**Background**

We are a home-goods brand selling online. Customers with hard floors and low rugs want a slim robot vacuum cleaner that reaches under beds and sofas and costs far less than most. Returns in this class come from parcel damage, hair jams and wear parts that owners cannot change. We plan 100,000 a year.

**Goals**

- Clean under furniture 85 mm off the floor and pass between chair legs 360 mm apart (soft bristles may bend).
- Weigh 3.2 kg at most.
- Provide 1,800 Pa of suction and run 1.95 h on hard floor.
- Travel at 0.2 m/s or more.
- Reach dust 30 mm beyond its side.
- Hold 0.4 litre of dirt.
- Keep driving when the floor under one wheel dips 12 mm.
- Work by app over home Wi-Fi.
- Have a top that resists scratches and wipes clean.
- Let owners empty it and change every wear part without tools, and the battery with a screwdriver.

**Constraints**

- Stop before stairs, stop when lifted, and notice furniture at under 10 N.
- Use our existing dock: 19 V, sprung contacts facing up, 70.5 mm between centres and 45 mm behind the robot's front edge, with a 38 kHz infrared beacon. Recharge within 7 h.
- Also accept our 19 V adaptor with its 5.5 x 2.1 mm plug.
- Last 500 running hours in household dust and hair.
- Survive a 0.8 m drop in its carton.
- Meet IEC 60335-2-2; the battery must meet UN 38.3.
- Factory cost aim: 50 euros, for a shelf price near 150 euros.

**Design reasoning**

**What the brief loads**

At 2.89 kg the robot weighs 28.3 N. I estimate 8 N on the front caster, which leaves about 10 N per wheel. Thick rug is the hard case for driving. With a drag of 0.15 of the weight, the wheels must push 4.2 N together, or 0.066 N m each at a 31 mm radius. Parcel drops and hair matter more than steady stress.

**Getting under 85 mm**

A rotating distance scanner would map rooms, but a 20 mm turret on this 74 mm body makes 94 mm. It also eats into the 50 euros. I choose bump-and-turn driving with infrared sensors, and accept less orderly coverage.

The wheel sets the height. Above the raised tyre come 4.2 mm of air, a 1.7 mm hood, a small gap and the top shell with its glass, 11.7 mm in all. A 75 mm wheel would make 87 mm. A 62 mm wheel makes 73.7 mm, and the caster brings the total to about 74.5 mm at the nose.

**A 320 mm disc, from nose to tail**

The front half holds the caster, side brushes, main board, battery and fan. The roller lies between the wheels, 6.6 mm behind their raised axles, so a degree of pitch moves it only 0.1 mm. The bin fills the rear and slides out at the tail.

I considered putting the fan inside the bin. That shortens the air path, but takes about 60 cm³ from the dirt and puts electrical contacts where owners rinse. The fan therefore stands beside the battery, and a flat duct crosses the roller housing to reach it. Air passes the roller, bin, mesh, foam, pleated filter, duct and fan, then leaves through eleven slots in the left wall. Soft foam frames seal the bin's ports.

**Wheels that follow the floor**

A separate bracket for motor, gears and wheel would add width. Instead the gear case is the swinging arm. It pivots on a sleeve round its motor and on a trunnion at its outer side, so the spring pulls between two bearings. The wheel drops 17.1 mm. A switch that senses lifting trips about 1 mm before the end, leaving 16 mm of use. The spring gives an estimated 7 N at the tyre, less than the wheel's share of weight, so on flat floor the arm rests on its upper stop and the body stays level.

Each wheel has a 2 W brushed motor and four spur stages, 62.4:1 in all. At 80 rpm the motor turns at 5,000 rpm and gives 3.8 mN m. Even with half lost, that is 0.12 N m at the wheel against 0.066 needed. Travel is 80/60 × π × 0.062 = 0.26 m/s.

At the 0.32 N m peak, the last gear, 11.2 mm in pitch radius, carries 28.6 N. Over a 3.2 mm face of module 0.7, with a form factor of 0.3, that is 43 MPa, about where moist nylon yields: too much even for short peaks. The current limit is therefore part of the gear design, and must be lowered before release. Acetal and nylon wheels alternate.

The axle takes 10 N at 10 mm from its bush face. That 100 N mm makes 16 MPa in 3.96 mm steel that yields near 200, which leaves room for shocks.

**Roller and side brushes against hair**

The 42 mm roller carries three elastomer blades and three bristle strips. Its 7 W motor turns it at 1,400 rpm through 5.33:1. The motor gives 9 mN m at 7,470 rpm, so about 0.04 N m arrives after losses, against a working load of 0.038. That margin is thin: losses above 20% would call for a stronger motor. A long rug will slow the roller, and the controller cuts a jam.

End flanges keep hair from the bearings. Two latches free the guard. The roller then slides 4.5 mm off its square drive dog and lifts out, and its bearing cap snaps off the pin.

Each side brush has a 1 W motor and 31.8:1. At 150 rpm that yields 64 mN m before losses, against 30 needed. The tips reach 45 mm beyond the rim diagonally ahead, but straight sideways only 101 + 76 - 160 = 17 mm. The 13 mm more that the brief asks for would sweep the bristles into the caster, whose dome is 87 mm from the brush's axis. So the brush axes must move outward too, and share the 13 mm with longer bristles; the split has to be worked out against caster, tyres and bumper.

**Touching furniture, stopping at stairs**

The bumper floats 3.5 mm back and 2.4 mm to each side on two pins in rhombic windows, which also centre it. Two sprung levers press microswitches. Three infrared boards behind its dark window see obstacles and the dock's beacon.

Three cliff sensors look down. The nose one lies 20 mm ahead of the caster roller at its foremost. At 0.26 m/s that leaves 0.077 s to stop, so firmware must act within a few readings.

**A top that resists scratches**

A gloss plastic top scratches. A toughened glass disc, 274 mm across and 4 mm thick, hardly does, but weighs 590 g (236 cm³ × 2.5 g/cm³), a fifth of the robot. It lies flush inside a plastic ring, with 0.4 mm round it, on four 1 mm foam tapes that take up thermal movement. The ring, the bumper's upper edge and the start button are bare plastic as moulded and would scratch, so all need a hard coat of UV-cured lacquer before assembly, which adds a lacquering step and isn't in the model yet.

**Power and leads**

Four 18650 cells give 14.4 V and 2.5 Ah. Normal cleaning draws 1.23 A, so 2.5/1.23 = 2.0 h. The charger holds 0.6 A. The battery's lead is fixed to the main board and goes down a shaft beside the pack; the others plug in and run mostly above the modules, under the top shell. The battery socket lies just under its hatch.

**What 100,000 a year pays for**

Steel moulds pay off, so shells, covers and bin are PC-ABS with about 0.6° of draft. Gear cases are glass-filled nylon, because pins, bushes and the arm's pivots need stiff seats. One double gear serves six places and one motor pinion four, which saves moulds. Tyres and roller blades are moulded onto their carriers. Shafts are cold headed, most seals die cut. Motors, fan, cells, switches and screws are bought.

**Building and servicing it**

Wheel covers and charging pads go in from the belly. From inside follow sensors, arms, housings, brush drives, roller drive, fan, duct and board. The bin is set in and the top shell closes over it with six screws from below. Bumper, caster, battery, roller, guard and brushes come last.

Side brushes, caster, roller and filters come out by hand. The battery hatch has two screws. The floor blade behind the roller is held by four screws in the guard, so its spare must be sold as a guard with the blade already in, which owners swap by the two latches. The tyres cannot be changed by hand. In 500 hours at 0.26 m/s they roll 468 km, over which a car tyre loses about 0.1 mm; even ten times that would leave 0.8 mm of their 1.8 mm tread, so they should last as long as the robot.

**Check against the brief**

- Height: met, about 74.5 of 85 mm. Width: met, 320 of 360 mm.
- Mass: met, 2.89 of 3.2 kg.
- Suction: the fan is rated at 1,800 Pa; to be tested at the mouth, where leaks may demand a stronger fan.
- Run time: 2.0 h calculated against 1.95, a thin margin; to be tested. Full suction lasts only 2.5/1.58 = 1.6 h on hard floor, 1.1 h with all drives at rated torque. Whether 1,800 Pa must last 1.95 h, which takes 3.1 Ah cells, is to be asked of the buyer.
- Speed: met, 0.26 m/s against 0.2. Side reach: missed, 17 mm straight sideways; 45 mm only diagonally ahead.
- Dirt: about half a litre estimated; to be tested.
- Floor dips: met in travel, 16 mm against 12; grip to be tested.
- Wi-Fi: left to the main board's electronics, which are not drawn and need a radio module; to be tested.
- Scratch-resistant top: met on the glass; the lacquer planned for the ring round it is softer and can still scratch, how easily is to be tested. Wiping clean: met on the flush glass; the 1.2 mm gap round the start button collects dust and needs a collar.
- Tool-free emptying: met. Tool-free wear parts: met, the floor blade by a spare guard, except for the tyres. These, whose wheels are held by clips, cannot be changed by hand; that they outlast the 500 hours is estimated, and to be tested. Otherwise the wheels need a hand-released fastening. Battery by screwdriver: met.
- Stairs and lifting: sensors fitted; stopping to be tested.
- Contact force: about 4 N estimated; to be tested.
- Dock and adaptor: contact positions met, 70.5 mm apart and 44.7 mm behind the front edge; plug met. Receivers for the 38 kHz beacon are not drawn, and must go on the range boards. Recharge is estimated at under 5 h, but over 6 h if the supply sags to 18.5 V; to be tested.
- 500 hours, carton drop and both standards: to be tested. Brushed motors and small plastic gears are the doubtful items for life, the heavy glass for the drop: motor life and gear wear must be worked out, and the carton's cushions designed.
- Cost: not costed; a priced parts list is due before release. Brushed motors, shared gears and the absence of a scanner serve it.

Two trade-offs remain. The guard clears the floor by only 6 mm, and the caster roller's radius is 8.25 mm, so tall door sills will stop this robot. There is no brake either: only gear friction can hold it on a slope, and shorted motor leads merely slow a creep.

Open points, not yet in the model that follows:

- Side reach: holds up its release, as it alters the chassis.
- Top: lacquer, and the button's collar.
- Electronics: a lower current limit for the wheel motors, the radio module and the beacon receivers.

design.py (build123d, millimetres) builds the pieces and their assembly, and ends with product, the parts list, where each made piece names the folder of its shop programs. Its other words: bodies: what moves as one, the first standing still; joins: how the copies of a body hold; joints: a tree, each at 0 in the pose drawn; stops: copies that meet at the end of a range; couples: gears, screws, belts and cables; followers: pushed along until they touch; springs: their two ends; cables: drawn only; order: each copy with the way it comes from, and how far; show: about six seconds of the product at work; limbs: a latch, tab or flap that bends as part of its piece; yearly: how many are made in a year; spec: the ratings, loads, sizes and flows of such a product; drives: what moves each axis. Part 1 of 4:

FILE: design.py
"""Slim robot vacuum cleaner, lying on its top: glass at z = 0, belly up, nose toward -y, its right side at +x."""

import math
from functools import cache

from build123d import *


SIDES = (-1, 1)  # left, right
DRAFT = 0.6
SEAM_GAP = 0.25  # round covers and hatches

# Body
BODY_R, BELLY, WALL, RIM_ROUND = 160, 65, 2.5, 5
FLOOR = BELLY - WALL
SEAM = 10  # chassis meets top shell
RAMPS = [(-35, 141, 12), (22, 157, 10)]  # belly rises to tail and nose: centre y, flat radius, slope
NOSE_R, FLANK_X, LIP = 142.5, 143, 55  # low front wall behind the bumper
STEP = [(140, 13.5), (176, -2.5)]  # where the bumper's ends meet the body
BAY = [(97.3, 50.6, 6), (97.3, 64), (100, 93.5), (135, 112.4), (135, 180)]
BAY_NOTCH = (63, 58.5)  # half width and depth of the air ports' opening
SHELL_SCREWS = [(-118, 75, 9.5), (118, 75, 9.5), (-57.5, -101, 6.8), (57.5, -101, 6.8), (-88.3, -12.3, 6.8), (64, -27.5, 6.8)]
SHELL_JOINT = 17  # height at which its bosses meet the screw wells
VENT_ANGLES, VENT_W, VENT_Z = range(151, 172, 2), 3, 28  # exhaust slots
PANEL_ANGLE, PANEL_R, PANEL_W, PANEL_T, PANEL_Z = 21, 154, 42, 1.8, (10.2, 30)  # switch panel
ROCKER_U, JACK_U = -8, 9

# Top
GLASS_R, GLASS_T, DECK, RING_R, LEDGE_R, LEDGE_Z = 137, 4, (4.1, 6.5), 140.5, 147.3, (2.6, 5.2)
TAPE, TAPE_R, TAPE_ANGLES = (100, 15, 1), 116, range(45, 360, 90)  # foam tape under the glass takes up 0.35 of thermal movement
BUTTON, BUTTON_D, BUTTON_TRAVEL = (0, -103), 14, 0.75

# Bumper
BUMP_TRAVEL, BUMP_SIDE, STRIP_R, STRIP_IN = 3.5, 2.4, 156.9, 146.3
STRIP_TOP, STRIP_SLOPE = 59.3, 13.5  # height at its rim; it rises inward
STRIP_SEAT, TAB_TOP, LUG_Z = 56.9, 56.8, 50
STRIP_SCREW_R, STRIP_SCREW_ANGLES = 153.3, (-81.4, -47.8, -15.2, 15.2, 47.8, 81.4)  # angles count from the nose
STRIP_LIPS, LIP_ANGLE, RIM_END = [(15.2, 1.4), (42, 0.8)], 6, 83.5  # angle and reach of the lips on its inner edge; the bumper's rim stops short of its ends
BUMPER_IN = [(156.65, 12), (STRIP_R + 0.2, 59)]  # its inside: r and z
WINDOW_Z, WINDOW_ANGLE, WINDOW_T = (23.5, 48.5), 76, 1.75
GUIDE_PIN, GUIDE_D, TAB_ANGLES = (148.4, -7), 3.2, (-60, -26, 26, 60)
LEVER, LEVER_Z, LEVER_NOSE, LEVER_CAM, LEVER_SPRING = (25, -131), (47, 52), (37, -11.25), 10.5, 23
LEVER_TURN = 13  # lever, switch and spring are turned so far outward, which puts the nose at 36.5 degrees
BUMP_SWITCH, BUMP_SPRING_L = (LEVER[0] + LEVER_CAM + 1.5, -123.6, 52.4), 12

# Sensors
CLIFFS = [(-71, 146, 5.1), (0, 144.3, 5.2), (71, 146, 5.1)]  # angle, radius, reach of the wall beyond
CLIFF_FACE, CLIFF_SEAT, CLIFF_BOARD_Z = 61.7, 59.5, 54.5
LENS, LENS_X = (7.6, 4.4), 4.9
RANGE_ANGLES, RANGE_R, RANGE_Z = (-36, 0, 36), 147, 37.2  # on the bumper
SHROUD_W, SHROUD_Z, TUNNEL, TUNNEL_X = 20.4, 25.5, (0.75, 8.4, 2.3), 4.5  # a tunnel's sides and back, and its middle
SENSOR_L, SENSOR_T, SENSOR_HOLE, CLIFF_W, RANGE_W = 30, 1.2, 12, 8, 19

# Wheels
TYRE_X, TYRE_W, TYRE_D, TREAD, BLOCKS, RIM_D = 96, 16, 62, 1.8, 24, 52
ARM_X, ARM_W, ARM_R, ARM_DROP = 114, 16, (14, 15), 18
PIVOT, ARM_SWING = (-45, 43), 18.3
TRUNNION_D, HOUSING_X, HUB_END = 5, 133, 16.7  # the arm's outer pivot, the housing's outer wall, the end of the wheel's boss
CASE_WALL, LID_T, SLEEVE_L = 1.8, 1.6, 20
CASE_DEPTH = ARM_W - LID_T
CASE_SCREWS = [(19, 11.7), (19, -11.7), (45, 12.1), (45, -12.1)]
EYE, EYE_R, HORN_T = (-42.5, 12), 4, 3  # spring horn
SPRING_X, SPRING_L, SPRING_D, SPRING_WIRE = ARM_X + CASE_DEPTH - HORN_T / 2, 76, 8, 0.9
SPRING_Y = EYE[0] + 1
SPRING_POST = SPRING_Y + SPRING_L - 2.6
WELL_X, WELL_Y, SLOT_X, SLOT_Y = (94.7, 118.5), (-25, 42.5), (113, 133.3), (-28, 26)
CURB, ROOF = 54.5, (22.8, 24.8)  # wheel housing
HOUSING_EARS, CAP_PEG = [(138.2, 22), (106, 48)], (104, -63.6)
DROP_PRESS = 0.85  # an Omron D2F stands 5.9 from its holes and trips at 5.5
DROP_SWITCH = (SPRING_X - 1.5, EYE[0] + EYE_R + 5.9 - DROP_PRESS, ROOF[0])
COVER = [(67.5, -57, 4), (78, -64, 20), (92, -66.5, 30), (125, -66.5, 7), (139.3, -28), (139.3, -24.5, 1), (SLOT_X[1], -24.5), (SLOT_X[1], SLOT_Y[0]),
         (SLOT_X[0], SLOT_Y[0]), (SLOT_X[0], WELL_Y[0]), (WELL_X[0], WELL_Y[0]), (WELL_X[0], -17.6), (85, -17.6), (83, -15.5), (69.3, -15.5, 6), (69.3, -30), (67.5, -40)]
COVER_SCREWS = [(73, -53.5, 63, (66, -57)), (117, -57.5, 60.5, (120.5, -68)), (89.3, -21.3, 63, (91, -16)), (136, -28, 63, (139.5, -26))]  # x, y, seat, root of its ear

# Gears: teeth, module, shift, width
PINION = (12, 0.5, 0.3, 3.6)
FIRST_GEAR = ((38, 0.5, -0.3, 2.5), (12, 0.5, 0.3, 3.1))
SECOND_GEAR = ((38, 0.5, -0.3, 2.5), (12, 0.7, 0.3, 3.3))
THIRD_GEAR = ((28, 0.7, -0.3, 2.7), (12, 0.7, 0.3, 3.5))
AXLE_GEAR = (32, 0.7, -0.3, 3.2)
BRUSH_GEAR = (38, 0.5, -0.3, 2.6)
ROLLER_PINION, IDLER = (12, 0.6, 0.2, 4), (21, 0.6, -0.2, 3.6)
STEP_GEAR = ((32, 0.6, 0.2, 3.6), (14, 0.6, 0.3, 4.6))
ROLLER_GEAR, ROLLER_LAYERS = (28, 0.6, -0.3, 3.8), (7.2, 7.4, 11, 3)
PRESSURE_ANGLE, BACKLASH, PIN_D, PIN_SEAT = 20, 0.08, 2, 1.985
SHAFT_D, NECK_D, SQUARE, GEAR_LEAD = 3.96, 3.46, 2.85, 0.25
AXLE_Z, ROLLER_SHAFT_Z = (-15, -6, 8.2, 17), (-8.3, -2.3, 3, 13.4)  # both ends of the square, the gear's shoulder, far end
STUB_D, STUB_Z, CLIP, CLIP_Z = 2.5, -17.7, (4.5, 1.9, 0.5), (-16, -15.4)  # the axle's tip, with the groove for a DIN 6799 1.9 clip
WHEEL_MESHES = [(PINION, FIRST_GEAR[0]), (FIRST_GEAR[1], SECOND_GEAR[0]), (SECOND_GEAR[1], THIRD_GEAR[0]), (THIRD_GEAR[1], AXLE_GEAR)]
BRUSH_MESHES = [(PINION, FIRST_GEAR[0]), (FIRST_GEAR[1], FIRST_GEAR[0]), (FIRST_GEAR[1], BRUSH_GEAR)]
ROLLER_MESHES = [(ROLLER_PINION, IDLER), (IDLER, STEP_GEAR[0]), (STEP_GEAR[1], ROLLER_GEAR)]
WHEEL_LAYERS, BRUSH_LAYERS, BRUSH_PINS = (2, 2.2, 5.1, 8, 11), (49.2, 49.4, 52.3, 55.3), (47.9, 49.6, 50.2)

# Motors: can diameter, can length, boss diameter, boss height, shaft diameter, shaft length, half pitch of the M2.5 holes
MOTOR_370, MOTOR_500, MOTOR_385 = (24.4, 30.8, 6.4, 1.7, 2, 5.6, 8.5), (32, 19.5, 6.4, 1.7, 2, 5.6, 8.5), (27.7, 37.8, 10, 2, 2.3, 11.2, 8)
MOTOR_SEAT = 1.5  # wall under a motor screw's head; each pinion is pressed flush with its shaft's tip

# Side brushes
BRUSH, BRUSH_ANGLES, HUB_D, HUB_Z = (101, -81), (106, 0), 25, (61.5, 65.4, 68.5)
BRUSH_ARM_R, BRUSH_TIP_R, BRUSH_RISE = 27, 76, 11.5
TUFT_SECTION, TUFT_ROOT, FELT = (2.8, 4.4), (7, 19), (14, 6.2)
DISH, DISH_R, DISH_Z, HUB_WELL_D, HUB_WELL_Z, BULGE_R = (99, -77), 32, 62.5, 27.5, 60.5, 17.5
BRUSH_HEADINGS, PLATE_Z, PEG = (300, 20, 20), (47.2, 49), 4  # gear train from motor to peg
PLATE_SCREWS = [(89, -70.2), (65.5, -97), (97, -96.5)]

# Roller and guard
ROLLER, ROLLER_R, ROLLER_X, CORE_D, SLEEVE_D, TWIST, ROLLER_ANGLE = (16, 52.8), 21, (-66.5, 68.5), 19, 22, 50, 60
DOG, DOG_Z, DOG_DEPTH = 7.6, (-9.8, ROLLER_SHAFT_Z[1]), 4.4  # square drive dog, and the depth of its socket
DOVETAIL = [(10.85, 2), (12.9, 1.4)]  # foot of a bristle strip: height and half width
TROUGH_X, TROUGH_Y, TROUGH_R, TROUGH_SEAT = (-75, 74), (-8, 47), 24, 59.5
TROUGH_SCREWS = [(-30, -10.4, (-30, -15.9)), (30, -10.4, (30, -15.9)), (-77.6, 42, (-77.6, 47.5)), (76.6, 42, (76.6, 47.5))]
DRIVE_LEAN, DRIVE_DEPTH, DRIVE_LUGS, DRIVE_SCREWS = 36, 11.4, [(19, 25.6), (-9.1, 58.8)], [(14.4, 10.3), (14.4, -10.3)]
TROUGH_PEGS = [(x, y + 0.5) for _, _, (x, y) in TROUGH_SCREWS[:2]]
CAP_X, CAP_W, CAP_BUSH, CAP_FINGERS = (-78.4, -68.4), 12, 4, (5, 8.7)  # bearing cap
GUARD_X, GUARD_Y, MOUTH_X, MOUTH_Y, GUARD_TOP = 83.5, (-12.5, 47.3), 70, (-5, 37.3), 67.5
LATCH_X, LATCH_W, LATCH_LEDGE = 58.5, 14, (-17.3, 59)
HOOK_Y, HOOK_Z, GUARD_BEVEL = (30, 37), 51, (1.2, 2)
ROLLER_PIN, PIN_GROOVE, SNAP_GROOVE = (2.96, 17.5), (0.9, 2.35), 0.56  # a groove for snap fingers is so much thinner than its pin
BLADE_SCREWS, BLADE_Y, BLADE_SEAT, BLADE_TIP = (-63, -21, 21, 63), 42, 65.3, (33.4, 73.2)

# Caster, pads and battery
CASTER_Y, SOCKET_D, SOCKET_Z, DOME_D, TRAIL, CASTER_ANGLE = -115.3, 43, 55, 40, 9, 130
CASTER_Z, CASTER_D, CASTER_END_D, CASTER_L = 66, 16.5, 11.5, 21.4
CASTER_PIN_L, DOME_RIM = 26, SOCKET_Z + 1  # the stem's play tips the rim by 0.25
STEM_D, STEM_Z, STEM_TUBE, STEM_FINGERS, STEM_GROOVE = 2.86, (33.8, 59.6), 41, 35.5, (35.45, 36.85)
PAD_X, PAD, PAD_T, PAD_H, PAD_FLANGE = 35.25, (20, 17), 0.3, 2.4, 2.4
PAD_TAB = (2.8, PAD[1] / 2 + PAD_FLANGE + 0.5, 9)  # solder tab: width, start of its bend, depth
CARRIER_X, CARRIER_W, CARRIER_Z, CARRIER_SCREW = 49.75, 25, 63.2, 47.6
HATCH_X, HATCH_Y, HATCH_Z, HATCH_SCREWS = (2.75, 58.75), (-92.25, -19.25), 63, [(9.5, -26), (9.5, -86)]
HATCH_TABS = (-60, -40)
LABEL = (-53.5, -3.5, -68.5, -28.5)  # shallow recess for the rating label
PACK, PACK_AT, PACK_Z, PACK_PAD = (37, 68, 37), (32.9, -57.1), 24.6, (20, 56, 2)  # four 18650 cells

# Air path
FAN, FAN_R, FAN_Z, FAN_MOTOR_D, FAN_INLET_D, MOUNT_D = (-29, -52), 32, (25, 41, 58), 30, 24, 35
MOUNT_Z, FAN_SEAL = 49, (FAN_INLET_D + 14, FAN_INLET_D + 2)
DUCT_Z, DUCT_WALL, DUCT_SCREWS = (7.2, 9, 23), 1.8, [(-64, -56), (6, -50)]
INLET, OUTLET = (-50, 50, 39, 53), (FAN[0] - 27.5, FAN[0] + 27.5, 11, 21)  # x0, x1, z0, z1
SEAL_W, SEAL_T, DUCT_END, PORT_SEAT = 4, 5, 46.5, 50  # all seals are soft polyurethane foam, 5 kPa at 40 %: these two push back with 8 N

# Bin
BIN_GAP, BIN_WALL, GRIP_ANGLE, GRIP_R, GRIP_HOLE = 0.3, 2.5, 13.8, (131, 150), (144.5, 8)
BIN_RIM, BIN_LID_T, HINGE, HINGE_X, HINGE_PIN_L = 6.8, 2.4, (56.3, 9.3), 91, 14
HINGE_EYE, HINGE_POCKET = PIN_D + 0.15, (77.5, 62.5)
LID_HOOK_ANGLES, LID_HOOK_W, LID_HOOK_R, LID_HOOK_Z, LID_HOOK_FLEX = (187, 173), 6, 156.6, 21, 9
LID_SEAT, LID_SEAL, SEAL_ROOM = BIN_RIM + BIN_LID_T, (4, 4), 3  # foam 4 wide in a gap of 3
SKIRT_Z = LID_SEAT + LID_SEAL[1]
TRAY, TRAY_Z, TRAY_GRID = (FAN[0] - 41, FAN[0] + 41, 54.4, 114), 42, (18.5, 17.4)
TRAY_RIM, FILTER_SEAT, FILTER_T, FILTER_SEAL_T = TRAY_Z - 13.5, TRAY_Z - 5.5, 10, 3
HOOD_Y, HOOD_Z, CLEAN_PORT = TRAY[2] + 1.9, FILTER_SEAT - FILTER_T - FILTER_SEAL_T + 1, (*OUTLET[:2], SKIRT_Z + 0.2, OUTLET[3])
TRAY_TAB, TRAY_EYE = (14, SKIRT_Z + 1.3), (8.4, 18.5, 23)  # width and end of the tray's tabs; width, top and bottom of their eyes
CATCH_Z, CATCH_SEAT, CATCH_TRAVEL, CATCH_POCKET, CATCH_POST = 23, 42, 3.2, (11.1, 139), 5.2
TAIL_POCKET, CHEEK_Z = 26, (LID_SEAT + 0.4, 38)  # half width of the pockets for latch and lid hooks; the latch's guides
TOOTH_Y, TOOTH_Z, TOOTH_RAMP, STRIKE_Y = 149.3, 4, 20, 149.45

# Main board
BOARD = [(-2, -24, 2), (-2, -78, 2), (-35, -78, 2), (-47, -66, 2), (-52, -66, 2), (-52, -118, 2), (52, -118, 2), (52, -24, 2)]
BOARD_Z, BOARD_T, SOCKET_H = 18.5, 1.6, 4.8
BOARD_SCREWS, BOARD_PEGS = [(-38, -98.5), (38, -98.5), (6, -37)], [(47, -28), (40, -70), (-14, -105), (14, -105)]
FLANK_SOCKETS = {"drop": (52, -70.5, 0, 2), "wheel": (52, -81.6, 0, 6), "brush": (52, -92.7, 0, 2), "cliff": (52, -109.5, 0, 4), "range": (34, -118, -90, 4), "bump": (24, -118, -90, 2)}
SOCKETS = {  # side-entry JST PH: x and y of the mouth, the way it faces, pins
    "roller": (26, -24, 90, 2), "fan": (15.5, -24, 90, 4), "power switch": (52, -36.5, 0, 2), "jack": (52, -45.5, 0, 2),
    "pads": (14, -118, -90, 2), "nose range": (2, -118, -90, 4), "nose cliff": (-12, -118, -90, 4),
    **{f"right {name}": socket for name, socket in FLANK_SOCKETS.items()}, **{f"left {name}": (-x, y, 180 - way, pins) for name, (x, y, way, pins) in FLANK_SOCKETS.items()}}
PIGTAIL, PLUG_WELL = (9, -77), (3.9, 14.3, -82, -70)  # the battery lead leaves the board's back by a shaft beside the pack
PLUG_TRAY, PLUG_AT, SOCKET_BODY = (-31.5, 54), (9.1, -67, 56.3), (9.85, 16.9, 7)  # its Micro-Fit socket lies in a tray just under the hatch
SOCKET_PITCH, PIGTAIL_PITCH = 2, 4.6
RANGE_SOCKET = 6.6  # behind the middle of its board

# Screws: shank, head, head height, pilot hole, clearance hole
ST18, ST22, ST29, M25 = (1.8, 3.4, 1.49, 1.4, 2), (2.2, 4.2, 1.83, 1.7, 2.4), (2.9, 5.5, 2.41, 2.3, 3.2), (2.5, 5, 2.1, 2.5, 2.8)
BOSS_D = 4.4


# ---------------------------------------------------------------- sketches and features


def polar(r, angle):
    return r * math.cos(math.radians(angle)), r * math.sin(math.radians(angle))


def rim(angle, r=0):
    """A frame on the rim, so many degrees from the nose: x along the rim, -y outward."""
    return Rot(0, 0, angle) * Pos(0, -r)


def spot(frame, x=0, y=0, z=0):
    return tuple((frame * Pos(x, y, z)).position)


def rect(x0, x1, y0, y1, r=0):
    with BuildSketch() as s:
        with Locations(((x0 + x1) / 2, (y0 + y1) / 2)):
            RectangleRounded(abs(x1 - x0), abs(y1 - y0), r) if r else Rectangle(abs(x1 - x0), abs(y1 - y0))
    return s.face()


def disc(x, y, d):
    with BuildSketch() as s:
        with Locations((x, y)):
            Circle(d / 2)
    return s.face()


def outline(points, grow=0):
    """A polygon, moved outward by grow; a third number rounds that corner."""
    p = [Vector(*q[:2]) for q in points]
    hand = math.copysign(1, sum(a.cross(b).Z for a, b in zip(p, p[1:] + p[:1])))
    corners = []
    for before, here, after, given in zip(p[-1:] + p, p, p[1:] + p[:1], points):
        u, v = (here - before).normalized(), (after - here).normalized()
        out = Vector(u.Y + v.Y, -u.X - v.X) * (hand * grow / (1 + u.dot(v)))
        corners.append((here + out, given[2] + math.copysign(1, hand * u.cross(v).Z) * grow if len(given) > 2 else 0))
    with BuildSketch() as s:
        Polygon(*[tuple(c)[:2] for c, _ in corners][::int(hand)], align=None)
        for corner, r in corners:
            if r > 0:
                fillet(s.vertices().sort_by_distance(corner)[0], r)
    return s.face()


def belt(*circles, grow=0):
    """The outline of a band stretched anticlockwise round circles (x, y, r)."""
    c = [(Vector(x, y), r + grow) for x, y, r in circles]
    ways = [math.degrees(math.atan2((b - a).Y, (b - a).X) - math.acos((ra - rb) / (b - a).length)) for (a, ra), (b, rb) in zip(c, c[1:] + c[:1])]
    with BuildSketch() as s:
        with BuildLine():
            for (a, ra), (b, rb), come, go in zip(c, c[1:] + c[:1], ways[-1:] + ways, ways):
                CenterArc(a, ra, come, (go - come) % 360)
                Line(a + Vector(polar(ra, go)), b + Vector(polar(rb, go)))
        make_face()
    return s.face()


def section(points):
    """A closed profile; a point in a list of its own is the middle of an arc."""
    with BuildSketch() as s:
        with BuildLine():
            for k, here in enumerate(points):
                after = points[(k + 1) % len(points)]
                if isinstance(after, list):
                    ThreePointArc(here, after[0], points[(k + 2) % len(points)])
                elif not isinstance(here, list):
                    Line(here, after)
        make_face()
    return s.face()


def prism(face, z0, z1, slope=DRAFT):
    """Extrudes from z0 to z1; it narrows on the way by the draft."""
    way = math.copysign(1, z1 - z0)
    solid = Solid.extrude(Pos(0, 0, z0) * face, (0, 0, z1 - z0))
    walls = [f for f in solid.faces() if abs(f.normal_at().Z) < 1e-6]
    return solid.draft(walls, Plane((0, 0, z0), z_dir=(0, 0, way)), slope) if slope else solid


def block(x0, x1, y0, y1, z0, z1, slope=0):
    return prism(rect(x0, x1, y0, y1), z0, z1, slope)


def across(face, x0, x1):
    """Extrudes a profile in y and z along x."""
    return Plane.YZ * prism(face, x0, x1, 0)


def along(face, y0, y1, slope=0):
    """Extrudes a profile in x and z along y."""
    return Plane.XZ * prism(face, -y0, -y1, slope)


def turned(points, x=0, y=0, angle=360, start=90):
    """Revolves a profile in r and z about an upright axis."""
    return Pos(x, y) * Rot(0, 0, start) * Solid.revolve(Plane.XZ * section(points), angle, Axis.Z)


def rod(x, y, d, z0, z1):
    return prism(disc(x, y, d), z0, z1, 0)


def post(x, y, d, root, tip):
    """A drafted boss or core pin, d across at its tip."""
    return turned([(0, root), (d / 2 + abs(tip - root) * math.tan(math.radians(DRAFT)), root), (d / 2, tip), (0, tip)], x, y)


def pilot(x, y, screw, mouth, end):
    """The cored hole for a thread-forming screw, with its lead-in."""
    lead, taper = mouth + math.copysign(0.3, end - mouth), abs(end - mouth) / 2 * math.tan(math.radians(DRAFT))
    return turned([(0, mouth), (screw[3] / 2 + 0.25, mouth), (screw[3] / 2 + taper, lead), (screw[3] / 2 - taper, end), (0, end)], x, y)


def bore(x, y, d, mouth, end, lead=0.4):
    """A hole for a pin or shaft, with its lead-in."""
    return turned([(0, mouth), (d / 2 + lead, mouth), (d / 2, mouth + math.copysign(lead, end - mouth)), (d / 2, end), (0, end)], x, y)


def snap_fingers(x, y, d, root, tip, thick, angle):
    """Two springy fingers beside a pin; their barbs drop 0.25 into its groove, and let go at 45 degrees."""
    r, s = d / 2 + 0.1, math.copysign(1, tip - root)
    profile = [(r, root - 0.5 * s), (r + thick, root - 0.5 * s), (r + thick - 0.1, tip), (r - 0.03, tip), (r - 0.35, tip - 0.32 * s), (r - 0.35, tip - 0.6 * s), (r, tip - 1.4 * s)]
    return [turned(profile, x, y, angle, a - angle / 2) for a in (0, 180)]


def groove(d, z0, z1):
    """What is rolled out of a pin, down to d."""
    return rod(0, 0, d + 2, z0, z1) - rod(0, 0, d, z0, z1)


def sunk(x, y, seat):
    """Counterbore and clearance hole for an ST2.2 screw that goes in from the belly."""
    return turned([(0, seat - 1.5), (ST22[4] / 2, seat - 1.5), (ST22[4] / 2, seat), (2.45, seat), (2.55, seat + 6), (0, seat + 6)], x, y)


def flat(shapes):
    return [s for item in shapes for s in (flat(item) if isinstance(item, (list, tuple)) else item.solids())]


def pair(*shapes):
    return [s for one in flat(shapes) for s in (one, one.mirror(Plane.YZ))]


def join(*shapes):
    add(flat(shapes))


def cut(*shapes):
    add(flat(shapes), mode=Mode.SUBTRACT)


def trim(shape):
    add(shape, mode=Mode.INTERSECT)


def fused(*shapes, less=(), within=None):
    """A body of its own: shapes joined, trimmed and cut."""
    with BuildPart() as p:
        join(shapes)
        if within is not None:
            trim(within)
        if less:
            cut(less)
    return p.part


def handed(shape, about=Plane.YZ):
    with BuildPart() as p:
        add(shape)
        mirror(about=about, mode=Mode.REPLACE)
    return p.part


def teeth(spec, z0):
    """An involute spur wheel, standing on z0 with a tooth on +x."""
    count, module, shift, width = spec
    angle, pitch_r = math.radians(PRESSURE_ANGLE), count * module / 2
    base, root, tip = pitch_r * math.cos(angle), pitch_r - module * (1.25 - shift), pitch_r + module * (1 + shift)
    involute = lambda a: math.tan(a) - a
    half = lambda r: math.degrees((math.pi / 2 + 2 * shift * math.tan(angle) - BACKLASH) / count + involute(angle) - involute(math.acos(min(1, base / r))))
    foot = max(base, root)
    waist = 0.6 * foot + 0.4 * tip
    at = lambda r, side: polar(r, side * half(r))
    tooth = section([at(root - 0.2, -1), at(foot, -1), [at(waist, -1)], at(tip, -1), at(tip, 1), [at(waist, 1)], at(foot, 1), at(root - 0.2, 1)])
    with BuildSketch() as s:
        Circle(root)
        with PolarLocations(0, count):
            add(tooth)
    return prism(s.face(), z0, z0 + width, 0)


def train(meshes, headings, turn=0):
    """Centre and turn of each shaft of a gear train, from the motor's at the origin; the last stands at turn, and all teeth mesh."""
    centres, turns, stages = [Vector()], [turn], list(zip(meshes, headings))
    for (driver, driven), heading in stages:
        centres.append(centres[-1] + Vector(polar((driver[0] + driven[0]) * driver[1] / 2, heading)))
    for (driver, driven), heading in stages[::-1]:
        turns.insert(0, (heading - ((turns[0] - heading - 180) * driven[0] - 180) / driver[0]) % 360)
    return [(c.X, c.Y, t) for c, t in zip(centres, turns)]


def ratio(meshes):
    return math.prod(driven[0] / driver[0] for driver, driven in meshes)


WHEEL_SHAFTS, ROLLER_SHAFTS = train(WHEEL_MESHES, [0] * 4), train(ROLLER_MESHES, [0] * 3, ROLLER_ANGLE - 90 + DRIVE_LEAN)
ARM_L, DRIVE_L = WHEEL_SHAFTS[-1][0], ROLLER_SHAFTS[-1][0]
AXLE, AXLE_UP = (tuple(p + d for p, d in zip(PIVOT, polar(ARM_L, angle))) for angle in (ARM_DROP, ARM_DROP - ARM_SWING))


def brush_shafts(side):
    shafts = train(BRUSH_MESHES, [90 + side * (h - 90) for h in BRUSH_HEADINGS], BRUSH_ANGLES[side > 0])
    return [(x - shafts[-1][0] + side * BRUSH[0], y - shafts[-1][1] + BRUSH[1], turn) for x, y, turn in shafts]


def arm_frame(side):
    return Plane((side * ARM_X, *PIVOT), x_dir=(0, *polar(1, ARM_DROP)), z_dir=(side, 0, 0)).location


DRIVE_FRAME = Plane((TROUGH_X[1], *ROLLER), x_dir=(0, *polar(1, 90 - DRIVE_LEAN)), z_dir=(1, 0, 0)).location * Pos(-DRIVE_L, 0)
PANEL_FRAME = Plane((*polar(PANEL_R, PANEL_ANGLE), sum(PANEL_Z) / 2), x_dir=(*polar(1, PANEL_ANGLE + 90), 0), z_dir=(*polar(1, PANEL_ANGLE), 0)).location
CASTER_FRAME = Pos(0, CASTER_Y) * Rot(0, 0, CASTER_ANGLE)
FLIP = Rot(0, 180, 0)
LEVER_FRAMES = [Rot(0, 0, s * LEVER_TURN) for s in SIDES]
DRIVE_EARS = [spot(DRIVE_FRAME.inverse(), TROUGH_X[1], y, z)[:2] for y, z in DRIVE_LUGS]
STRIP_SCREWS = [spot(rim(a, STRIP_SCREW_R))[:2] for a in STRIP_SCREW_ANGLES]
CLIFF_SCREWS = [spot(rim(a, r), s * SENSOR_HOLE)[:2] for a, r, _ in CLIFFS for s in SIDES]
RANGE_SCREWS = [spot(rim(a, RANGE_R), s * SENSOR_HOLE)[:2] for a in RANGE_ANGLES for s in SIDES]


# ---------------------------------------------------------------- the skin that shells and covers are cut from


@cache
def belly(inset=0):
    """All that lies on the robot's side of its belly."""
    top = BELLY - inset
    tail, nose = (turned([(0, -20), (r + 70, -20), (r + 70, top - 70 * math.tan(math.radians(slope))), (r, top), (0, top)], 0, y, start=math.copysign(90, y)) for y, r, slope in RAMPS)
    return fused(tail, within=nose)


def rounded_rim(inset):
    """The rear half of the body, with the round between belly and wall."""
    with BuildPart() as p:
        join(prism(Rot(0, 0, -90) * disc(0, 0, 2 * (BODY_R - inset)), SEAM - 5, BELLY + 1))
        trim(block(-200, 200, STEP[1][1] - 5, 200, 0, 70))
        trim(belly(inset))
        fillet(max(p.edges().filter_by(lambda e: e.center().Z > SEAM), key=lambda e: e.length), RIM_ROUND - inset)
    return p.part


def dish(inset=0):
    """The shallow dish round the right side brush."""
    return turned([(0, DISH_Z - inset), (DISH_R - 3 + inset / 2, DISH_Z - inset), (DISH_R + 0.6 + inset / 2, BELLY + 0.5 - inset), (0, BELLY + 0.5 - inset)], *DISH, start=-45)


def both_halves(points):
    return [*points, *((-p[0], *p[1:]) for p in points[::-1])]


def behind_bumper(grow=0):
    return outline(both_halves([*STEP, (STEP[1][0], 200)]), grow)


def cliff_bulges(grow=0, wider=0):
    return [rim(a, r) * rect(-16 - grow - wider, 16 + grow + wider, -reach - grow, 25, 4.5 + grow) for a, r, reach in CLIFFS]


@cache
def chassis_hull(inset=0):
    z = (SEAM - inset, BELLY + 1)
    with BuildPart() as p:
        join(prism(Rot(0, 0, 90) * disc(0, 0, 2 * (NOSE_R - inset)), *z), block(inset - FLANK_X, FLANK_X - inset, inset - 36, 30, *z, DRAFT),
             [prism(f, *z) for f in cliff_bulges(-inset)], [prism(Pos(s * BRUSH[0], BRUSH[1]) * Rot(0, 0, 90) * disc(0, 0, 2 * (BULGE_R - inset)), *z) for s in SIDES])
        trim(belly(inset))
        join(fused(rounded_rim(inset), within=prism(behind_bumper(-inset), *z)))
        cut(prism(outline(both_halves(BAY), inset), *z, -DRAFT))
    return p.part


def wall_notches():
    """What is cut from the chassis's rim: all the front, the air ports, exhaust slots, switch recess and room for the strip's lips."""
    front = outline(both_halves([*STEP, (STEP[1][0], -200)]), 0.6)
    return [prism(front, LIP, 0, -DRAFT), prism(rect(-BAY_NOTCH[0], BAY_NOTCH[0], 45, 54), BAY_NOTCH[1], 0, -DRAFT),
            *(Rot(0, 0, a) * block(BODY_R - 5, BODY_R + 3, -VENT_W / 2, VENT_W / 2, VENT_Z, 0, -DRAFT) for a in VENT_ANGLES),
            Rot(0, 0, PANEL_ANGLE) * block(PANEL_R + 1, BODY_R + 3, -17, 17, PANEL_Z[1] - 1.5, 0, -DRAFT),
            *(rim(s * STRIP_LIPS[0][0], NOSE_R) * block(-10.5, 10.5, -2, 1.3, FLOOR - 0.2, LIP - 1, -DRAFT) for s in SIDES)]


def wheel_opening(z0, z1):
    """The right wheel's opening in the floor, with that for its cover."""
    return [prism(face, z0, z1, -DRAFT) for face in (outline(COVER, SEAM_GAP - 0.05), rect(*WELL_X, WELL_Y[0] - 1, WELL_Y[1]), rect(*SLOT_X, SLOT_Y[0] - 1, SLOT_Y[1]))]


def guard_opening(z0, z1):
    return [prism(rect(-GUARD_X - SEAM_GAP, GUARD_X + SEAM_GAP, GUARD_Y[0] - SEAM_GAP, GUARD_Y[1] + SEAM_GAP, 4 + SEAM_GAP), z0, z1, 0),
            *pair(block(LATCH_X - 8.3, LATCH_X + 8.3, LATCH_LEDGE[0], GUARD_Y[0] + 1, z0, z1))]


def pack_room(grow, z0, z1):
    (x, y), w, l = PACK_AT, PACK[0] / 2 + 0.3 + grow, PACK[1] / 2 + 0.35 + grow
    return prism(rect(x - w, x + w, y - l, y + l, 1 + grow), z0, z1, -DRAFT)


def plug_well(grow, z0, z1):
    """The shaft for the battery lead, the tray for its plug and the cradle of its socket."""
    (x0, x1, y0, y1), (end, floor), (_, y, z) = PLUG_WELL, PLUG_TRAY, PLUG_AT
    rooms = [(y0, y1, z0), (y1 - 1, end, floor - grow), (y - 0.15, y + SOCKET_BODY[1] + 0.15, z - SOCKET_BODY[2] / 2 - grow)]
    return fused([block(x0 - grow - (depth - z0) * math.tan(math.radians(DRAFT)), x1 + grow, a - grow, b + grow, depth, z1, -DRAFT) for a, b, depth in rooms])


def drive_relief():
    """Room under the belly and the guard for the roller's gear case."""
    return block(TROUGH_X[1] - 1, TROUGH_X[1] + DRIVE_DEPTH + 2.3, ROLLER[0] - 5.6, ROLLER[0] + 5.6, FLOOR - 1, FLOOR + 1.22)


def hatch_outline(grow=0):
    return rect(HATCH_X[0] - grow, HATCH_X[1] + grow, HATCH_Y[0] - grow, HATCH_Y[1] + grow, 2.5 + grow)


def hatch_slots():
    return [block(HATCH_X[1] - 4.8, HATCH_X[1] + reach, y - 4.3, y + 4.3, 58, z) for y in HATCH_TABS for reach, z in ((2.6, FLOOR), (SEAM_GAP, HATCH_Z))]


def latch_pocket():
    return block(LATCH_X - 8.3, LATCH_X + 8.3, -21.2, GUARD_Y[0], LATCH_LEDGE[1] + 2, BELLY + 1)


def brush_box(grow=0):
    motor, first, _, peg = brush_shafts(1)
    return belt((*first[:2], 12.3), (*peg[:2], 12.3), (*motor[:2], 13), grow=grow)


def ear(x, y, root, r):
    return belt((x, y, r), (*root, r))


def housing_outline(grow=0):
    return rect(WELL_X[0] - grow, HOUSING_X + grow, WELL_Y[0] - grow, WELL_Y[1] + grow, 0.6 + grow)


FLOOR_RIBS = [(-46, -46, -14, -30), (-8, -8, -14, -30), (-29, -29, -19, -33), (-29, -29, -71, -100), (-66, -47, -44, -44), (-11, 1, -60, -60), (-54, 1, -90, -90),
              (-88.5, -88.5, -8, 49), (90.8, 90.8, -14, 49), (134.7, 158, 32, 32), (-158, -134.7, 32, 32), (124, 124, 44, 62), (-124, -124, 44, 62)]  # x0, x1, y0, y1
BULKHEADS = [(99, 146, 62, 62), (-146, -99, 62, 62), (118, 118, 62, 107), (-118, -118, 62, 107)]


def make_chassis():
    peg, top = brush_shafts(1), BELLY + 1
    with BuildPart() as p:
        join(chassis_hull())
        cut(chassis_hull(WALL))
        cut(wall_notches())
        # what backs the belly's recesses
        inside = [pair(dish(2.3), rod(*BRUSH, HUB_WELL_D + 4, HUB_WELL_Z - 2.2, 61)), prism(hatch_outline(2), 61, 63.5, 0),
                  prism(rect(-CARRIER_X - 2, CARRIER_X + 2, CASTER_Y - 14.5, CASTER_Y + 14.5, 2), 61, 63.5, 0), rod(0, -81, 17, 61.5, 63.5),
                  pair(block(LATCH_X - 10, LATCH_X + 10, -22, GUARD_Y[0], LATCH_LEDGE[1], 63.5)),
                  [rim(a, r) * block(-15, 15, -reach + 1.5, 4.7, CLIFF_SEAT - 1.5, 63.5, 0) for a, r, reach in CLIFFS],
                  [rim(a, r) * block(-0.5, 0.5, -3.1, 3.1, CLIFF_SEAT, CLIFF_BOARD_Z, DRAFT) for a, r, _ in CLIFFS]]  # light baffles
        # wells for battery, caster and screws
        inside += [pack_room(1.8, PACK_Z - 2, 63), plug_well(1.8, PACK_Z - 2, 63), post(0, CASTER_Y, SOCKET_D + 3.8, 63.5, SOCKET_Z - 2), post(0, CASTER_Y, 7, SOCKET_Z - 1, STEM_TUBE),
                   [post(x, y, d + 1.9, 63.5, SHELL_JOINT) for x, y, d in SHELL_SCREWS], pair(post(CARRIER_SCREW, CASTER_Y, 7.4, 62, 56)),
                   [post(x, y, BOSS_D + 3, 62, 56) for x, y in HATCH_SCREWS]]
        # posts for boards, duct and wheel housings
        inside += [[post(x, y, BOSS_D, 63, BOARD_Z) for x, y in BOARD_SCREWS], [post(x, y, 3, PACK_Z if y > -90 else SOCKET_Z, BOARD_Z) for x, y in BOARD_PEGS],
                   [post(x, y, BOSS_D, 63, DUCT_Z[2]) for x, y in DUCT_SCREWS],
                   [post(x, y, BOSS_D, 63, CLIFF_BOARD_Z) for x, y in CLIFF_SCREWS], pair([post(x, y, BOSS_D, 63, CURB) for x, y in HOUSING_EARS])]
        # curbs, fan seat and side brush gear wells
        inside += [pair(fused(prism(housing_outline(1.9), 63, CURB), less=[prism(housing_outline(0), CURB - 1, 64), block(80, 140, -40, -17, 40, 70, DRAFT)]),
                        block(GUARD_X + SEAM_GAP, GUARD_X + 2.2, HOOK_Y[0] - 1.5, HOOK_Y[1] + 1.5, 63, HOOK_Z, DRAFT),
                        fused(prism(brush_box(0.1), 63, PLATE_Z[1]), less=prism(brush_box(-1.5), PLATE_Z[1] - 1, 64)),
                        [post(x, y, BOSS_D, 63, PLATE_Z[1]) for x, y in PLATE_SCREWS],
                        [post(*shaft[:2], BOSS_D, 63, z + 5.8) for shaft, z in zip(peg[1:3], BRUSH_LAYERS[1:3])], rod(*BRUSH, 9, HUB_WELL_Z - 2.4, 60)),
                   fused(post(*FAN, MOUNT_D + 3.4, 63, 52), less=post(*FAN, MOUNT_D - 0.4, 51, FLOOR + 1)),
                   [block(x0 - 0.7, x1 + 0.7, min(y0, y1) - 0.7, max(y0, y1) + 0.7, 63, LIP, DRAFT) for x0, x1, y0, y1 in FLOOR_RIBS],
                   [block(x0 - 0.9, x1 + 0.9, y0 - 0.9, y1 + 0.9, 63, 36, DRAFT) for x0, x1, y0, y1 in BULKHEADS]]
        # pivot, switch stand and spring seat of each bump lever
        sx, sy, sz = BUMP_SWITCH
        seat_x, seat_y = LEVER[0] + LEVER_SPRING, LEVER[1] - 0.5 + BUMP_SPRING_L
        stands = [post(*LEVER, 5.8, 63, LEVER_Z[1] + 0.1), post(*LEVER, BOSS_D, LEVER_Z[1] + 1, LEVER_Z[0] - 0.2),
                  [block(sx + u - 1, sx + u + 1, sy - 4.5, sy, 63, sz, DRAFT) for u in (-3.25, 3.25)], post(sx - 3.25, sy, 3, 63, sz), post(sx + 3.25, sy, 4, 63, sz), rod(sx - 3.25, sy, 1.9, sz - 3, sz + 1),
                  fused(block(seat_x - 4.2, seat_x + 4.2, seat_y - 3, seat_y + 1.6, 63, 45.5, DRAFT), less=block(seat_x - 2.65, seat_x + 2.65, seat_y - 4, seat_y, 52.2, 45, -DRAFT))]
        inside += [pair([LEVER_FRAMES[1] * stand for stand in flat(stands)])]
        # slots for the switch panel
        slot = block(PANEL_R - PANEL_T - 0.1, PANEL_R + 0.1, -PANEL_W / 2 - 0.15, PANEL_W / 2 + 0.15, PANEL_Z[1], 5, -DRAFT)
        inside += [Rot(0, 0, PANEL_ANGLE) * fused([block(PANEL_R - 4, PANEL_R + 3.3, s * 18.3, s * 23.3, 63, SEAM + 0.5, DRAFT) for s in SIDES], less=slot)]
        join(fused(inside, within=chassis_hull(0.8)))
        # tabs that the bumper slides on; its pins float in two rhombic windows, whose front corners centre it
        gx, gy = GUIDE_PIN
        join([rim(a) * block(-5, 5, -149.5, -141, LIP, TAB_TOP) for a in TAB_ANGLES], pair(prism(rect(141.5, 153.8, gy - 5, gy + 8.5, 1), LIP, TAB_TOP, 0)))
        corners = [(0, 0), (BUMP_SIDE, BUMP_TRAVEL / 2), (0, BUMP_TRAVEL), (-BUMP_SIDE, BUMP_TRAVEL / 2)]
        cut(pair(prism(belt(*((gx + u, gy + v, GUIDE_D / 2 + 0.02) for u, v in corners)), LIP - 1, TAB_TOP + 1, 0)))
        # recesses and openings of the belly
        cut(pair(dish(), rod(*BRUSH, HUB_WELL_D, HUB_WELL_Z, top), latch_pocket()), prism(hatch_outline(SEAM_GAP), HATCH_Z, top, 0), pack_room(0, PACK_Z, top), plug_well(0, PACK_Z - 3, top), hatch_slots(),
            turned([(0, 63.3), (3, 63.3), (7, BELLY + 0.2), (0, BELLY + 0.2)], 2, -81), post(0, CASTER_Y, SOCKET_D - 0.2, top, SOCKET_Z),
            [rod(x, y, 7.4, 61.5, top) for x, y in HATCH_SCREWS])
        plateau = block(PAD_X - 9.5, PAD_X + 9.5, CASTER_Y - 7.7, CASTER_Y + 7.7, 60, 70)
        cut(pair(fused(block(10, CARRIER_X + SEAM_GAP, CASTER_Y - CARRIER_W / 2 - SEAM_GAP, CASTER_Y + CARRIER_W / 2 + SEAM_GAP, CARRIER_Z, top),
                       block(PAD_X - 10.2, PAD_X + 10.2, CASTER_Y - 11.2, CASTER_Y + 11.2, CARRIER_Z - PAD_T, top), less=plateau),
                 post(CARRIER_SCREW, CASTER_Y, 4.5, 64, 57.5), block(PAD_X - 2.2, PAD_X + 2.2, CASTER_Y + PAD_TAB[1] - 0.7, CASTER_Y + PAD_TAB[1] + 1, 60, top), rod(142, -21, 5, 63.5, top)))
        l, w = LENS[0] / 2 + 0.1, LENS[1] / 2 + 0.1
        for a, r, _ in CLIFFS:
            cells = pair(prism(rect(LENS_X - l, LENS_X + l, -w, w, 1), 58, top, 0), block(LENS_X - l - 0.4, LENS_X + l + 0.4, -3.3, 3.3, CLIFF_SEAT, CLIFF_BOARD_Z - 1, -DRAFT))
            cut([rim(a, r) * s for s in (prism(rect(-13, 13, -3, 3, 2), CLIFF_FACE, top, -2), *cells)])
        cut(pair(wheel_opening(57.5, top)), guard_opening(LATCH_LEDGE[1] - 1, top), drive_relief())
        # ears for the wheel covers and the roller housing
        ears = [fused(prism(ear(x, y, root, 2.6), seat - 3.3, min(seat + 0.3, 63), 0), post(x, y, BOSS_D, seat - 2, seat - 7.2), less=fused(wheel_opening(57.5, top), within=block(0, 200, -200, 200, seat - 1.5, top))) for x, y, seat, root in COVER_SCREWS]
        join(pair(ears), [fused(prism(ear(x, y, root, 2.3), TROUGH_SEAT, 63, 0), less=guard_opening(TROUGH_SEAT + 1.5, top)) for x, y, root in TROUGH_SCREWS])
        join([turned(pin_profile(PIN_D, TROUGH_SEAT - 3, TROUGH_SEAT + 1), x, y) for x, y in TROUGH_PEGS])
        # holes
        cut([post(x, y, d - 0.8, top, SHELL_JOINT + 2) for x, y, d in SHELL_SCREWS], block(*LABEL, BELLY - 0.3, top))
        cut([rod(x, y, ST29[4], SHELL_JOINT - 1, SHELL_JOINT + 3) for x, y, _ in SHELL_SCREWS], bore(0, CASTER_Y, STEM_D + 0.2, SOCKET_Z, STEM_TUBE),
            [rod(x, y, ST22[4], TROUGH_SEAT - 1, FLOOR) for x, y, _ in TROUGH_SCREWS], [pilot(x, y, ST22, 61.5, 55.5) for x, y in HATCH_SCREWS],
            [pilot(x, y, ST22, z, z + 6) for points, z in ((BOARD_SCREWS, BOARD_Z), (DUCT_SCREWS, DUCT_Z[2]), (CLIFF_SCREWS, CLIFF_BOARD_Z)) for x, y in points],
            pair([pilot(x, y, ST22, seat - 1.5, seat - 7.5) for x, y, seat, _ in COVER_SCREWS], [pilot(x, y, ST22, CURB, CURB + 5.6) for x, y in HOUSING_EARS],
                 [pilot(x, y, ST22, PLATE_Z[1], PLATE_Z[1] + 6) for x, y in PLATE_SCREWS], LEVER_FRAMES[1] * pilot(*LEVER, ST22, LEVER_Z[0] - 0.2, 56), LEVER_FRAMES[1] * pilot(sx + 3.25, sy, ST18, sz, sz + 5.5),
                 [rod(*shaft[:2], PIN_SEAT, 50, z + 10) for shaft, z in zip(peg[1:3], BRUSH_PINS)], rod(*BRUSH, 6.2, 57, 62), rod(CARRIER_SCREW, CASTER_Y, ST22[4], 55, 58)))
        join(snap_fingers(0, CASTER_Y, STEM_D, STEM_TUBE, STEM_FINGERS, 1.15, 70))  # the caster pulls out with about 13 N
    return p.part


def make_top_shell():
    with BuildPart() as p:
        join(turned([(RING_R - 1, 0), (151, 0), [(156.5, 1.7)], (159.9, 5.4), (BODY_R, SEAM), (RING_R - 1, SEAM)]))
        trim(prism(behind_bumper(-0.8), -1, SEAM + 1))
        cut(fused(turned([(0, WALL), (151, WALL), [(155, 3.7)], (157.4, 6.2), (157.5, SEAM + 1), (0, SEAM + 1)]), within=prism(behind_bumper(-3), SEAM + 1, 0)))
        cut(prism(outline(both_halves(BAY), 0.3), DECK[1], SEAM + 1, -DRAFT))  # the bin slides out here
        join(turned([(0, 0), (RING_R, 0), (RING_R, LEDGE_Z[0]), (RING_R - 0.1, DECK[1]), (0, DECK[1])]))
        join(turned([(RING_R - 1, LEDGE_Z[0]), (LEDGE_R, LEDGE_Z[0]), (LEDGE_R, LEDGE_Z[1]), (RING_R - 1, LEDGE_Z[1])], angle=176, start=182))  # ledge under the bumper's flange
        join(fused(turned([(137.6, 5), (140, 5), (139.8, 15), (137.8, 15)]), within=prism(outline([(0, 0), (-200, -120), (-200, -200), (200, -200), (200, -120)]), 5, 16)))
        join([post(x, y, 6.6, 2, SHELL_JOINT) for x, y, _ in SHELL_SCREWS], pair(block(103, 104.6, 52, 90, 5, SEAM - 0.2, DRAFT)),
             Rot(0, 0, PANEL_ANGLE) * block(PANEL_R - PANEL_T, PANEL_R, -15, 15, 2, SEAM, DRAFT), post(*BUTTON, BUTTON_D + 6.4, 5, 9.5))
        join(pair([block(66, math.sqrt(137 ** 2 - y * y), y - 0.7, y + 0.7, 5, 8.5, 0) for y in (-100, -80, -60)], block(65.3, 66.7, -120, -35, 5, 8.5)))
        join(pair(post(DROP_SWITCH[0] - 4.8, DROP_SWITCH[1] - 1.8, 3, 5, DROP_SWITCH[2] - 6), post(*CAP_PEG, 3.6, 5, PIVOT[1] - 2.1)))  # keep the drop switches and the arms' caps on their pegs
        # the bin latch's strike, and the ribs on which its tooth slides from the rim to there
        join(block(-9, 9, STRIKE_Y, STRIKE_Y + 2, 2, DECK[1]), [across(outline([(STRIKE_Y + 1, 2), (153, 2), (158.5, 5.5), (158.5, DECK[1]), (STRIKE_Y + 1, DECK[1])]), x - 0.75, x + 0.75) for x in (-5, 0, 5)])
        cut(turned([(0, DECK[0]), (GLASS_R + 0.4, DECK[0]), (GLASS_R + 0.5, 0), (0, 0)]))
        cut([rim(a, TAPE_R) * prism(rect(-TAPE[0] / 2 - 0.5, TAPE[0] / 2 + 0.5, -TAPE[1] / 2 - 0.5, TAPE[1] / 2 + 0.5, 1), GLASS_T, GLASS_T + TAPE[2], 0) for a in TAPE_ANGLES])
        cut([pilot(x, y, ST29, SHELL_JOINT, 6) for x, y, _ in SHELL_SCREWS], rod(*BUTTON, BUTTON_D + 0.4, 0, 7), post(*BUTTON, BUTTON_D + 3.4, 10, DECK[1]))
        cut([prism(rect(*room, 2), DECK[1] - 1, DECK[1], 0) for room in ((-122, -91, -2, 19.5), (91, 122, -2, 19.5))])  # room for the wheel housings
    return p.part


def make_top_glass():
    with BuildPart() as p:
        with BuildSketch():
            Circle(GLASS_R)
            with Locations(BUTTON):
                Circle(BUTTON_D / 2 + 1.2, mode=Mode.SUBTRACT)
        extrude(amount=GLASS_T)
        chamfer(p.edges().group_by(Axis.Z)[0], 0.5)
    return p.part


def make_glass_tape():
    return filter_sheet((*TAPE[:2], 1), TAPE[2])


def make_start_button():
    """Clear, so that the status lamp shines through."""
    r, tip = BUTTON_D / 2, BOARD_Z - BOARD_T - 5.5
    with BuildPart() as p:
        join(turned([(0, 0.1), (r - 0.6, 0.1), (r - 0.05, 0.7), (r, DECK[1]), (r + 1.5, DECK[1]), (r + 1.5, DECK[1] + 1.4), (r - 1.4, DECK[1] + 1.4), (r - 1.5, 2.1), (1.6, 2.1), (1.5, tip), (0, tip)]))
    return p.part


# ---------------------------------------------------------------- bumper


def bumper_face(z):
    return BODY_R - (56.3 - z) * math.tan(math.radians(0.55))


def bumper_ends():
    return block(-200, 200, -200, 0.3, 60, -2, DRAFT)

def window_band(gap, proud):
    """The window, or with no gap the recess that takes it."""
    z0, z1, depth, angle = WINDOW_Z[0] + gap, WINDOW_Z[1] - gap, WINDOW_T + 0.1 - gap, WINDOW_ANGLE - gap
    lean = 0.18 * proud
    return turned([(bumper_face(z0) + proud, z0 - lean), (bumper_face(z1) + proud, z1 + lean), (bumper_face(z1) - depth, z1 - 0.33), (bumper_face(z0) - depth, z0 + 0.33)], angle=2 * angle, start=-90 - angle)


def sensor_ports():
    """Openings behind the window, for the shrouds' noses."""
    ports = [(*polar(157.1, a - 90), (SHROUD_W / 2 + 0.1) * math.cos(math.radians(a)) + 0.8 * math.sin(math.radians(abs(a))) + 0.3) for a in RANGE_ANGLES]
    return [along(rect(x - w, x + w, SHROUD_Z - 0.45, RANGE_Z - SENSOR_T + 0.45), y - 14, y + 14, 1) for x, y, w in ports]


def make_bumper():
    with BuildPart() as p:
        join(turned([(144.5, 0), (151, 0), [(156, 4.2)], (159.2, 11), (159.3, 18), (bumper_face(18.3), 18.3), (BODY_R, 56.3), (158.3, 59),
                     *BUMPER_IN[::-1], [(154.6, 6.6)], (151.3, 2.45), (144.5, 2.1)]))
        trim(bumper_ends())
        join([rim(a) * prism(rect(-4.5, 4.5, -159.55, -155.6, 1), 18, 8.3, 1) - turned([(0, 0), (156, 0), (156, 7.5), (158, 12), (158, 19), (0, 19)]) for a in (-42, 0, 42)])  # rubbing pads
        join([rim(a) * prism(belt((0, -STRIP_SCREW_R, 2.3), (0, -155.6, 2.7)), LUG_Z, STRIP_SEAT) for a in STRIP_SCREW_ANGLES])
        cut([pilot(x, y, ST22, STRIP_SEAT, LUG_Z + 1) for x, y in STRIP_SCREWS], window_band(0, 1), sensor_ports())
        cut(pair(Rot(0, 0, RIM_END - 90) * block(150, 165, 0, 25, STRIP_SEAT, 60)))
    return p.part


def make_window():
    with BuildPart() as p:
        join(window_band(0.1, 0))
    return p.part


def shroud_tunnels():
    inner, outer, back = TUNNEL
    return pair(block(inner, outer, -14, back, RANGE_Z - SENSOR_T, SHROUD_Z + 1.5, DRAFT))


def make_range_shroud():
    """Emitter and receiver each look down a tunnel of their own that ends on the window; the board is their roof. About the board's middle."""
    seat, half, back = RANGE_Z - SENSOR_T, SHROUD_W / 2, TUNNEL[2]
    round_room = lambda low, high: turned([(0, low[1]), low, high, (0, high[1])], 0, RANGE_R)
    with BuildPart() as p:
        join(fused(block(-half, half, -13, back + 1.4, seat, SHROUD_Z, DRAFT), within=round_room(*((bumper_face(z) - WINDOW_T - 0.03, z) for z in WINDOW_Z))))
        join(fused(block(-SENSOR_L / 2, SENSOR_L / 2, -13, -7.6, seat, SHROUD_Z, DRAFT), within=round_room(*BUMPER_IN)))  # flange, welded to the bumper
        join([post(s * SENSOR_HOLE, 0, BOSS_D, seat, seat - 7.2) for s in SIDES])
        cut(shroud_tunnels(), pair(pilot(SENSOR_HOLE, 0, ST22, seat, seat - 6)))
    return p.part


def strip_cone(lift):
    top = lambda r: STRIP_TOP + lift + (STRIP_R - r) * math.tan(math.radians(STRIP_SLOPE))
    return turned([(0, 40), (165, 40), (165, top(165)), (135, top(135)), (0, top(135))])


def strip_clearance(grow):
    """The room that the chassis needs inside the strip."""
    faces = [disc(0, 0, 2 * (STRIP_IN + grow)), rect(-STRIP_IN - 0.3 - grow, STRIP_IN + 0.3 + grow, -36, 20), *(disc(s * BRUSH[0], BRUSH[1], 2 * (BULGE_R + 3.8 + grow)) for s in SIDES)]
    bulges = [b for b, (a, _, _) in zip(cliff_bulges(3 + grow, 1.1), CLIFFS) if a] + [cliff_bulges(3.4 + grow)[1]]
    return [prism(f, 50, 66, -DRAFT) for f in faces + bulges]


def make_bumper_strip():
    with BuildPart() as p:
        join(prism(Rot(0, 0, 90) * disc(0, 0, 2 * STRIP_R), STRIP_SEAT + 0.1, 66))
        trim(strip_cone(0.7))
        cut(fused(rod(0, 0, 330, 50, 70), less=[strip_cone(0), *strip_clearance(1.4)]))  # leaves a bead along the inner edge
        cut(fused(strip_cone(-2.2) - rod(0, 0, 340, 30, STRIP_SEAT), less=[*strip_clearance(2), *pair(post(*GUIDE_PIN, 7, 66, 39))]))
        join([rod(x, y, 6.4, STRIP_SEAT, 59.2) for x, y in STRIP_SCREWS], pair(rod(*GUIDE_PIN, GUIDE_D, LIP - 0.7, 58)))
        cut(strip_clearance(0), prism(outline(both_halves([*STEP, (STEP[1][0], 200)]), 4.3), 50, 66, -DRAFT), [sunk(x, y, STRIP_SEAT + 1.5) for x, y in STRIP_SCREWS])
        for angle, reach in STRIP_LIPS:
            lip = [(STRIP_IN - reach, FLOOR - 2.3), (STRIP_IN + 1, FLOOR - 2.3), (STRIP_IN + 1, FLOOR - 0.6), (STRIP_IN - reach, FLOOR - 0.6)]
            join(pair(turned(lip, angle=LIP_ANGLE, start=angle - 90 - LIP_ANGLE / 2)))
    return p.part


def make_bump_lever():
    """The right one, about its pivot."""
    half = (LEVER_Z[1] - LEVER_Z[0]) / 2
    nose_x, nose_y = LEVER_NOSE
    faces = [disc(0, 0, 7.4), rect(2.5, nose_x, -3.5, -0.5), belt((nose_x, -2.3, 1.8), (nose_x, nose_y, 1.8)), disc(LEVER_CAM, -0.6, 4)]
    with BuildPart() as p:
        join([prism(f, 0, half, 1) for f in faces])
        mirror(about=Plane.XY)
        join(along(disc(LEVER_SPRING, 0, 3.8), -1, 2))  # spigot for the spring
        cut(rod(0, 0, BOSS_D + 0.3, -half, half))
    return p.part


# ---------------------------------------------------------------- covers and fittings of the belly


def make_hatch():
    with BuildPart() as p:
        join(prism(hatch_outline(), HATCH_Z, BELLY, 0), [rod(x, y, 7, 61.5, 64) for x, y in HATCH_SCREWS])
        for y in HATCH_TABS:  # tabs hook under the floor
            join(along(outline([(56.3, 64), (56.3, 61), (60.6, 61), (60.6, 62), (60, FLOOR - 0.1), (57.6, FLOOR - 0.1), (57.6, 64)]), y - 4, y + 4))
        cut(latch_pocket(), [sunk(x, y, 63) for x, y in HATCH_SCREWS], [block(57.6, 62, y - 4, y + 4, FLOOR - 0.1, 66) for y in HATCH_TABS])
    return p.part


def make_battery():
    with BuildPart() as p:
        with BuildSketch(Plane.XZ):
            with Locations((0, PACK[2] / 2)):
                RectangleRounded(PACK[0], PACK[2], 9.25)
        extrude(amount=PACK[1] / 2, both=True)
        fillet(p.edges().filter_by(Plane.XZ), 1)
    return p.part


def make_battery_socket():
    """Its wires enter at the origin, and y runs toward the plug.."""
    w, length, h = (v / 2 for v in SOCKET_BODY)
    with BuildPart() as p:
        join(block(-w, w, 0, 2 * length, -h, h), across(outline([(13.5, h), (13.5, h + 1.1), (16, h)]), -1, 1))
        cut(block(-4.2, 4.2, 10.8, 20, -1.4, 1.4))
    return p.part


def make_battery_plug():
    """On the pack's lead, in its socket's frame."""
    end, h = SOCKET_BODY[1], SOCKET_BODY[2] / 2
    with BuildPart() as p:
        join(block(-4.18, 4.18, 10.8, end, -1.38, 1.38), block(-4.8, 4.8, end, end + 7.9, -2.2, 2.2))
        join(across(outline([(12, h + 0.2), (13.4, h + 0.2), (13.4, h + 1.3), (end + 1, h + 1.3), (end + 1, 2), (end + 2.2, 2), (end + 2.2, h + 1.3), (end + 7, h + 1.3), (end + 7, h + 2.4), (12, h + 2.4)]), -1.7, 1.7))
    return p.part


def make_battery_pad():
    with BuildPart() as p:
        with BuildSketch():
            RectangleRounded(*PACK_PAD)
        extrude(amount=2)
    return p.part


def make_pad_carrier():
    """The right one, about the caster's axis; turned half round it is the left one."""
    with BuildPart() as p:
        with BuildSketch(Plane.XY.offset(CARRIER_Z)):
            add(rect(15, CARRIER_X, -CARRIER_W / 2, CARRIER_W / 2))
            Circle(SOCKET_D / 2 + 0.1, mode=Mode.SUBTRACT)
            with Locations((PAD_X, 0)):
                Rectangle(PAD[0] + 0.3, PAD[1] + 0.6, mode=Mode.SUBTRACT)
        extrude(amount=BELLY - CARRIER_Z)
        join(post(CARRIER_SCREW, 0, 4.1, CARRIER_Z, 57.5))
        cut(pilot(CARRIER_SCREW, 0, ST22, 57.5, CARRIER_Z))
    return p.part
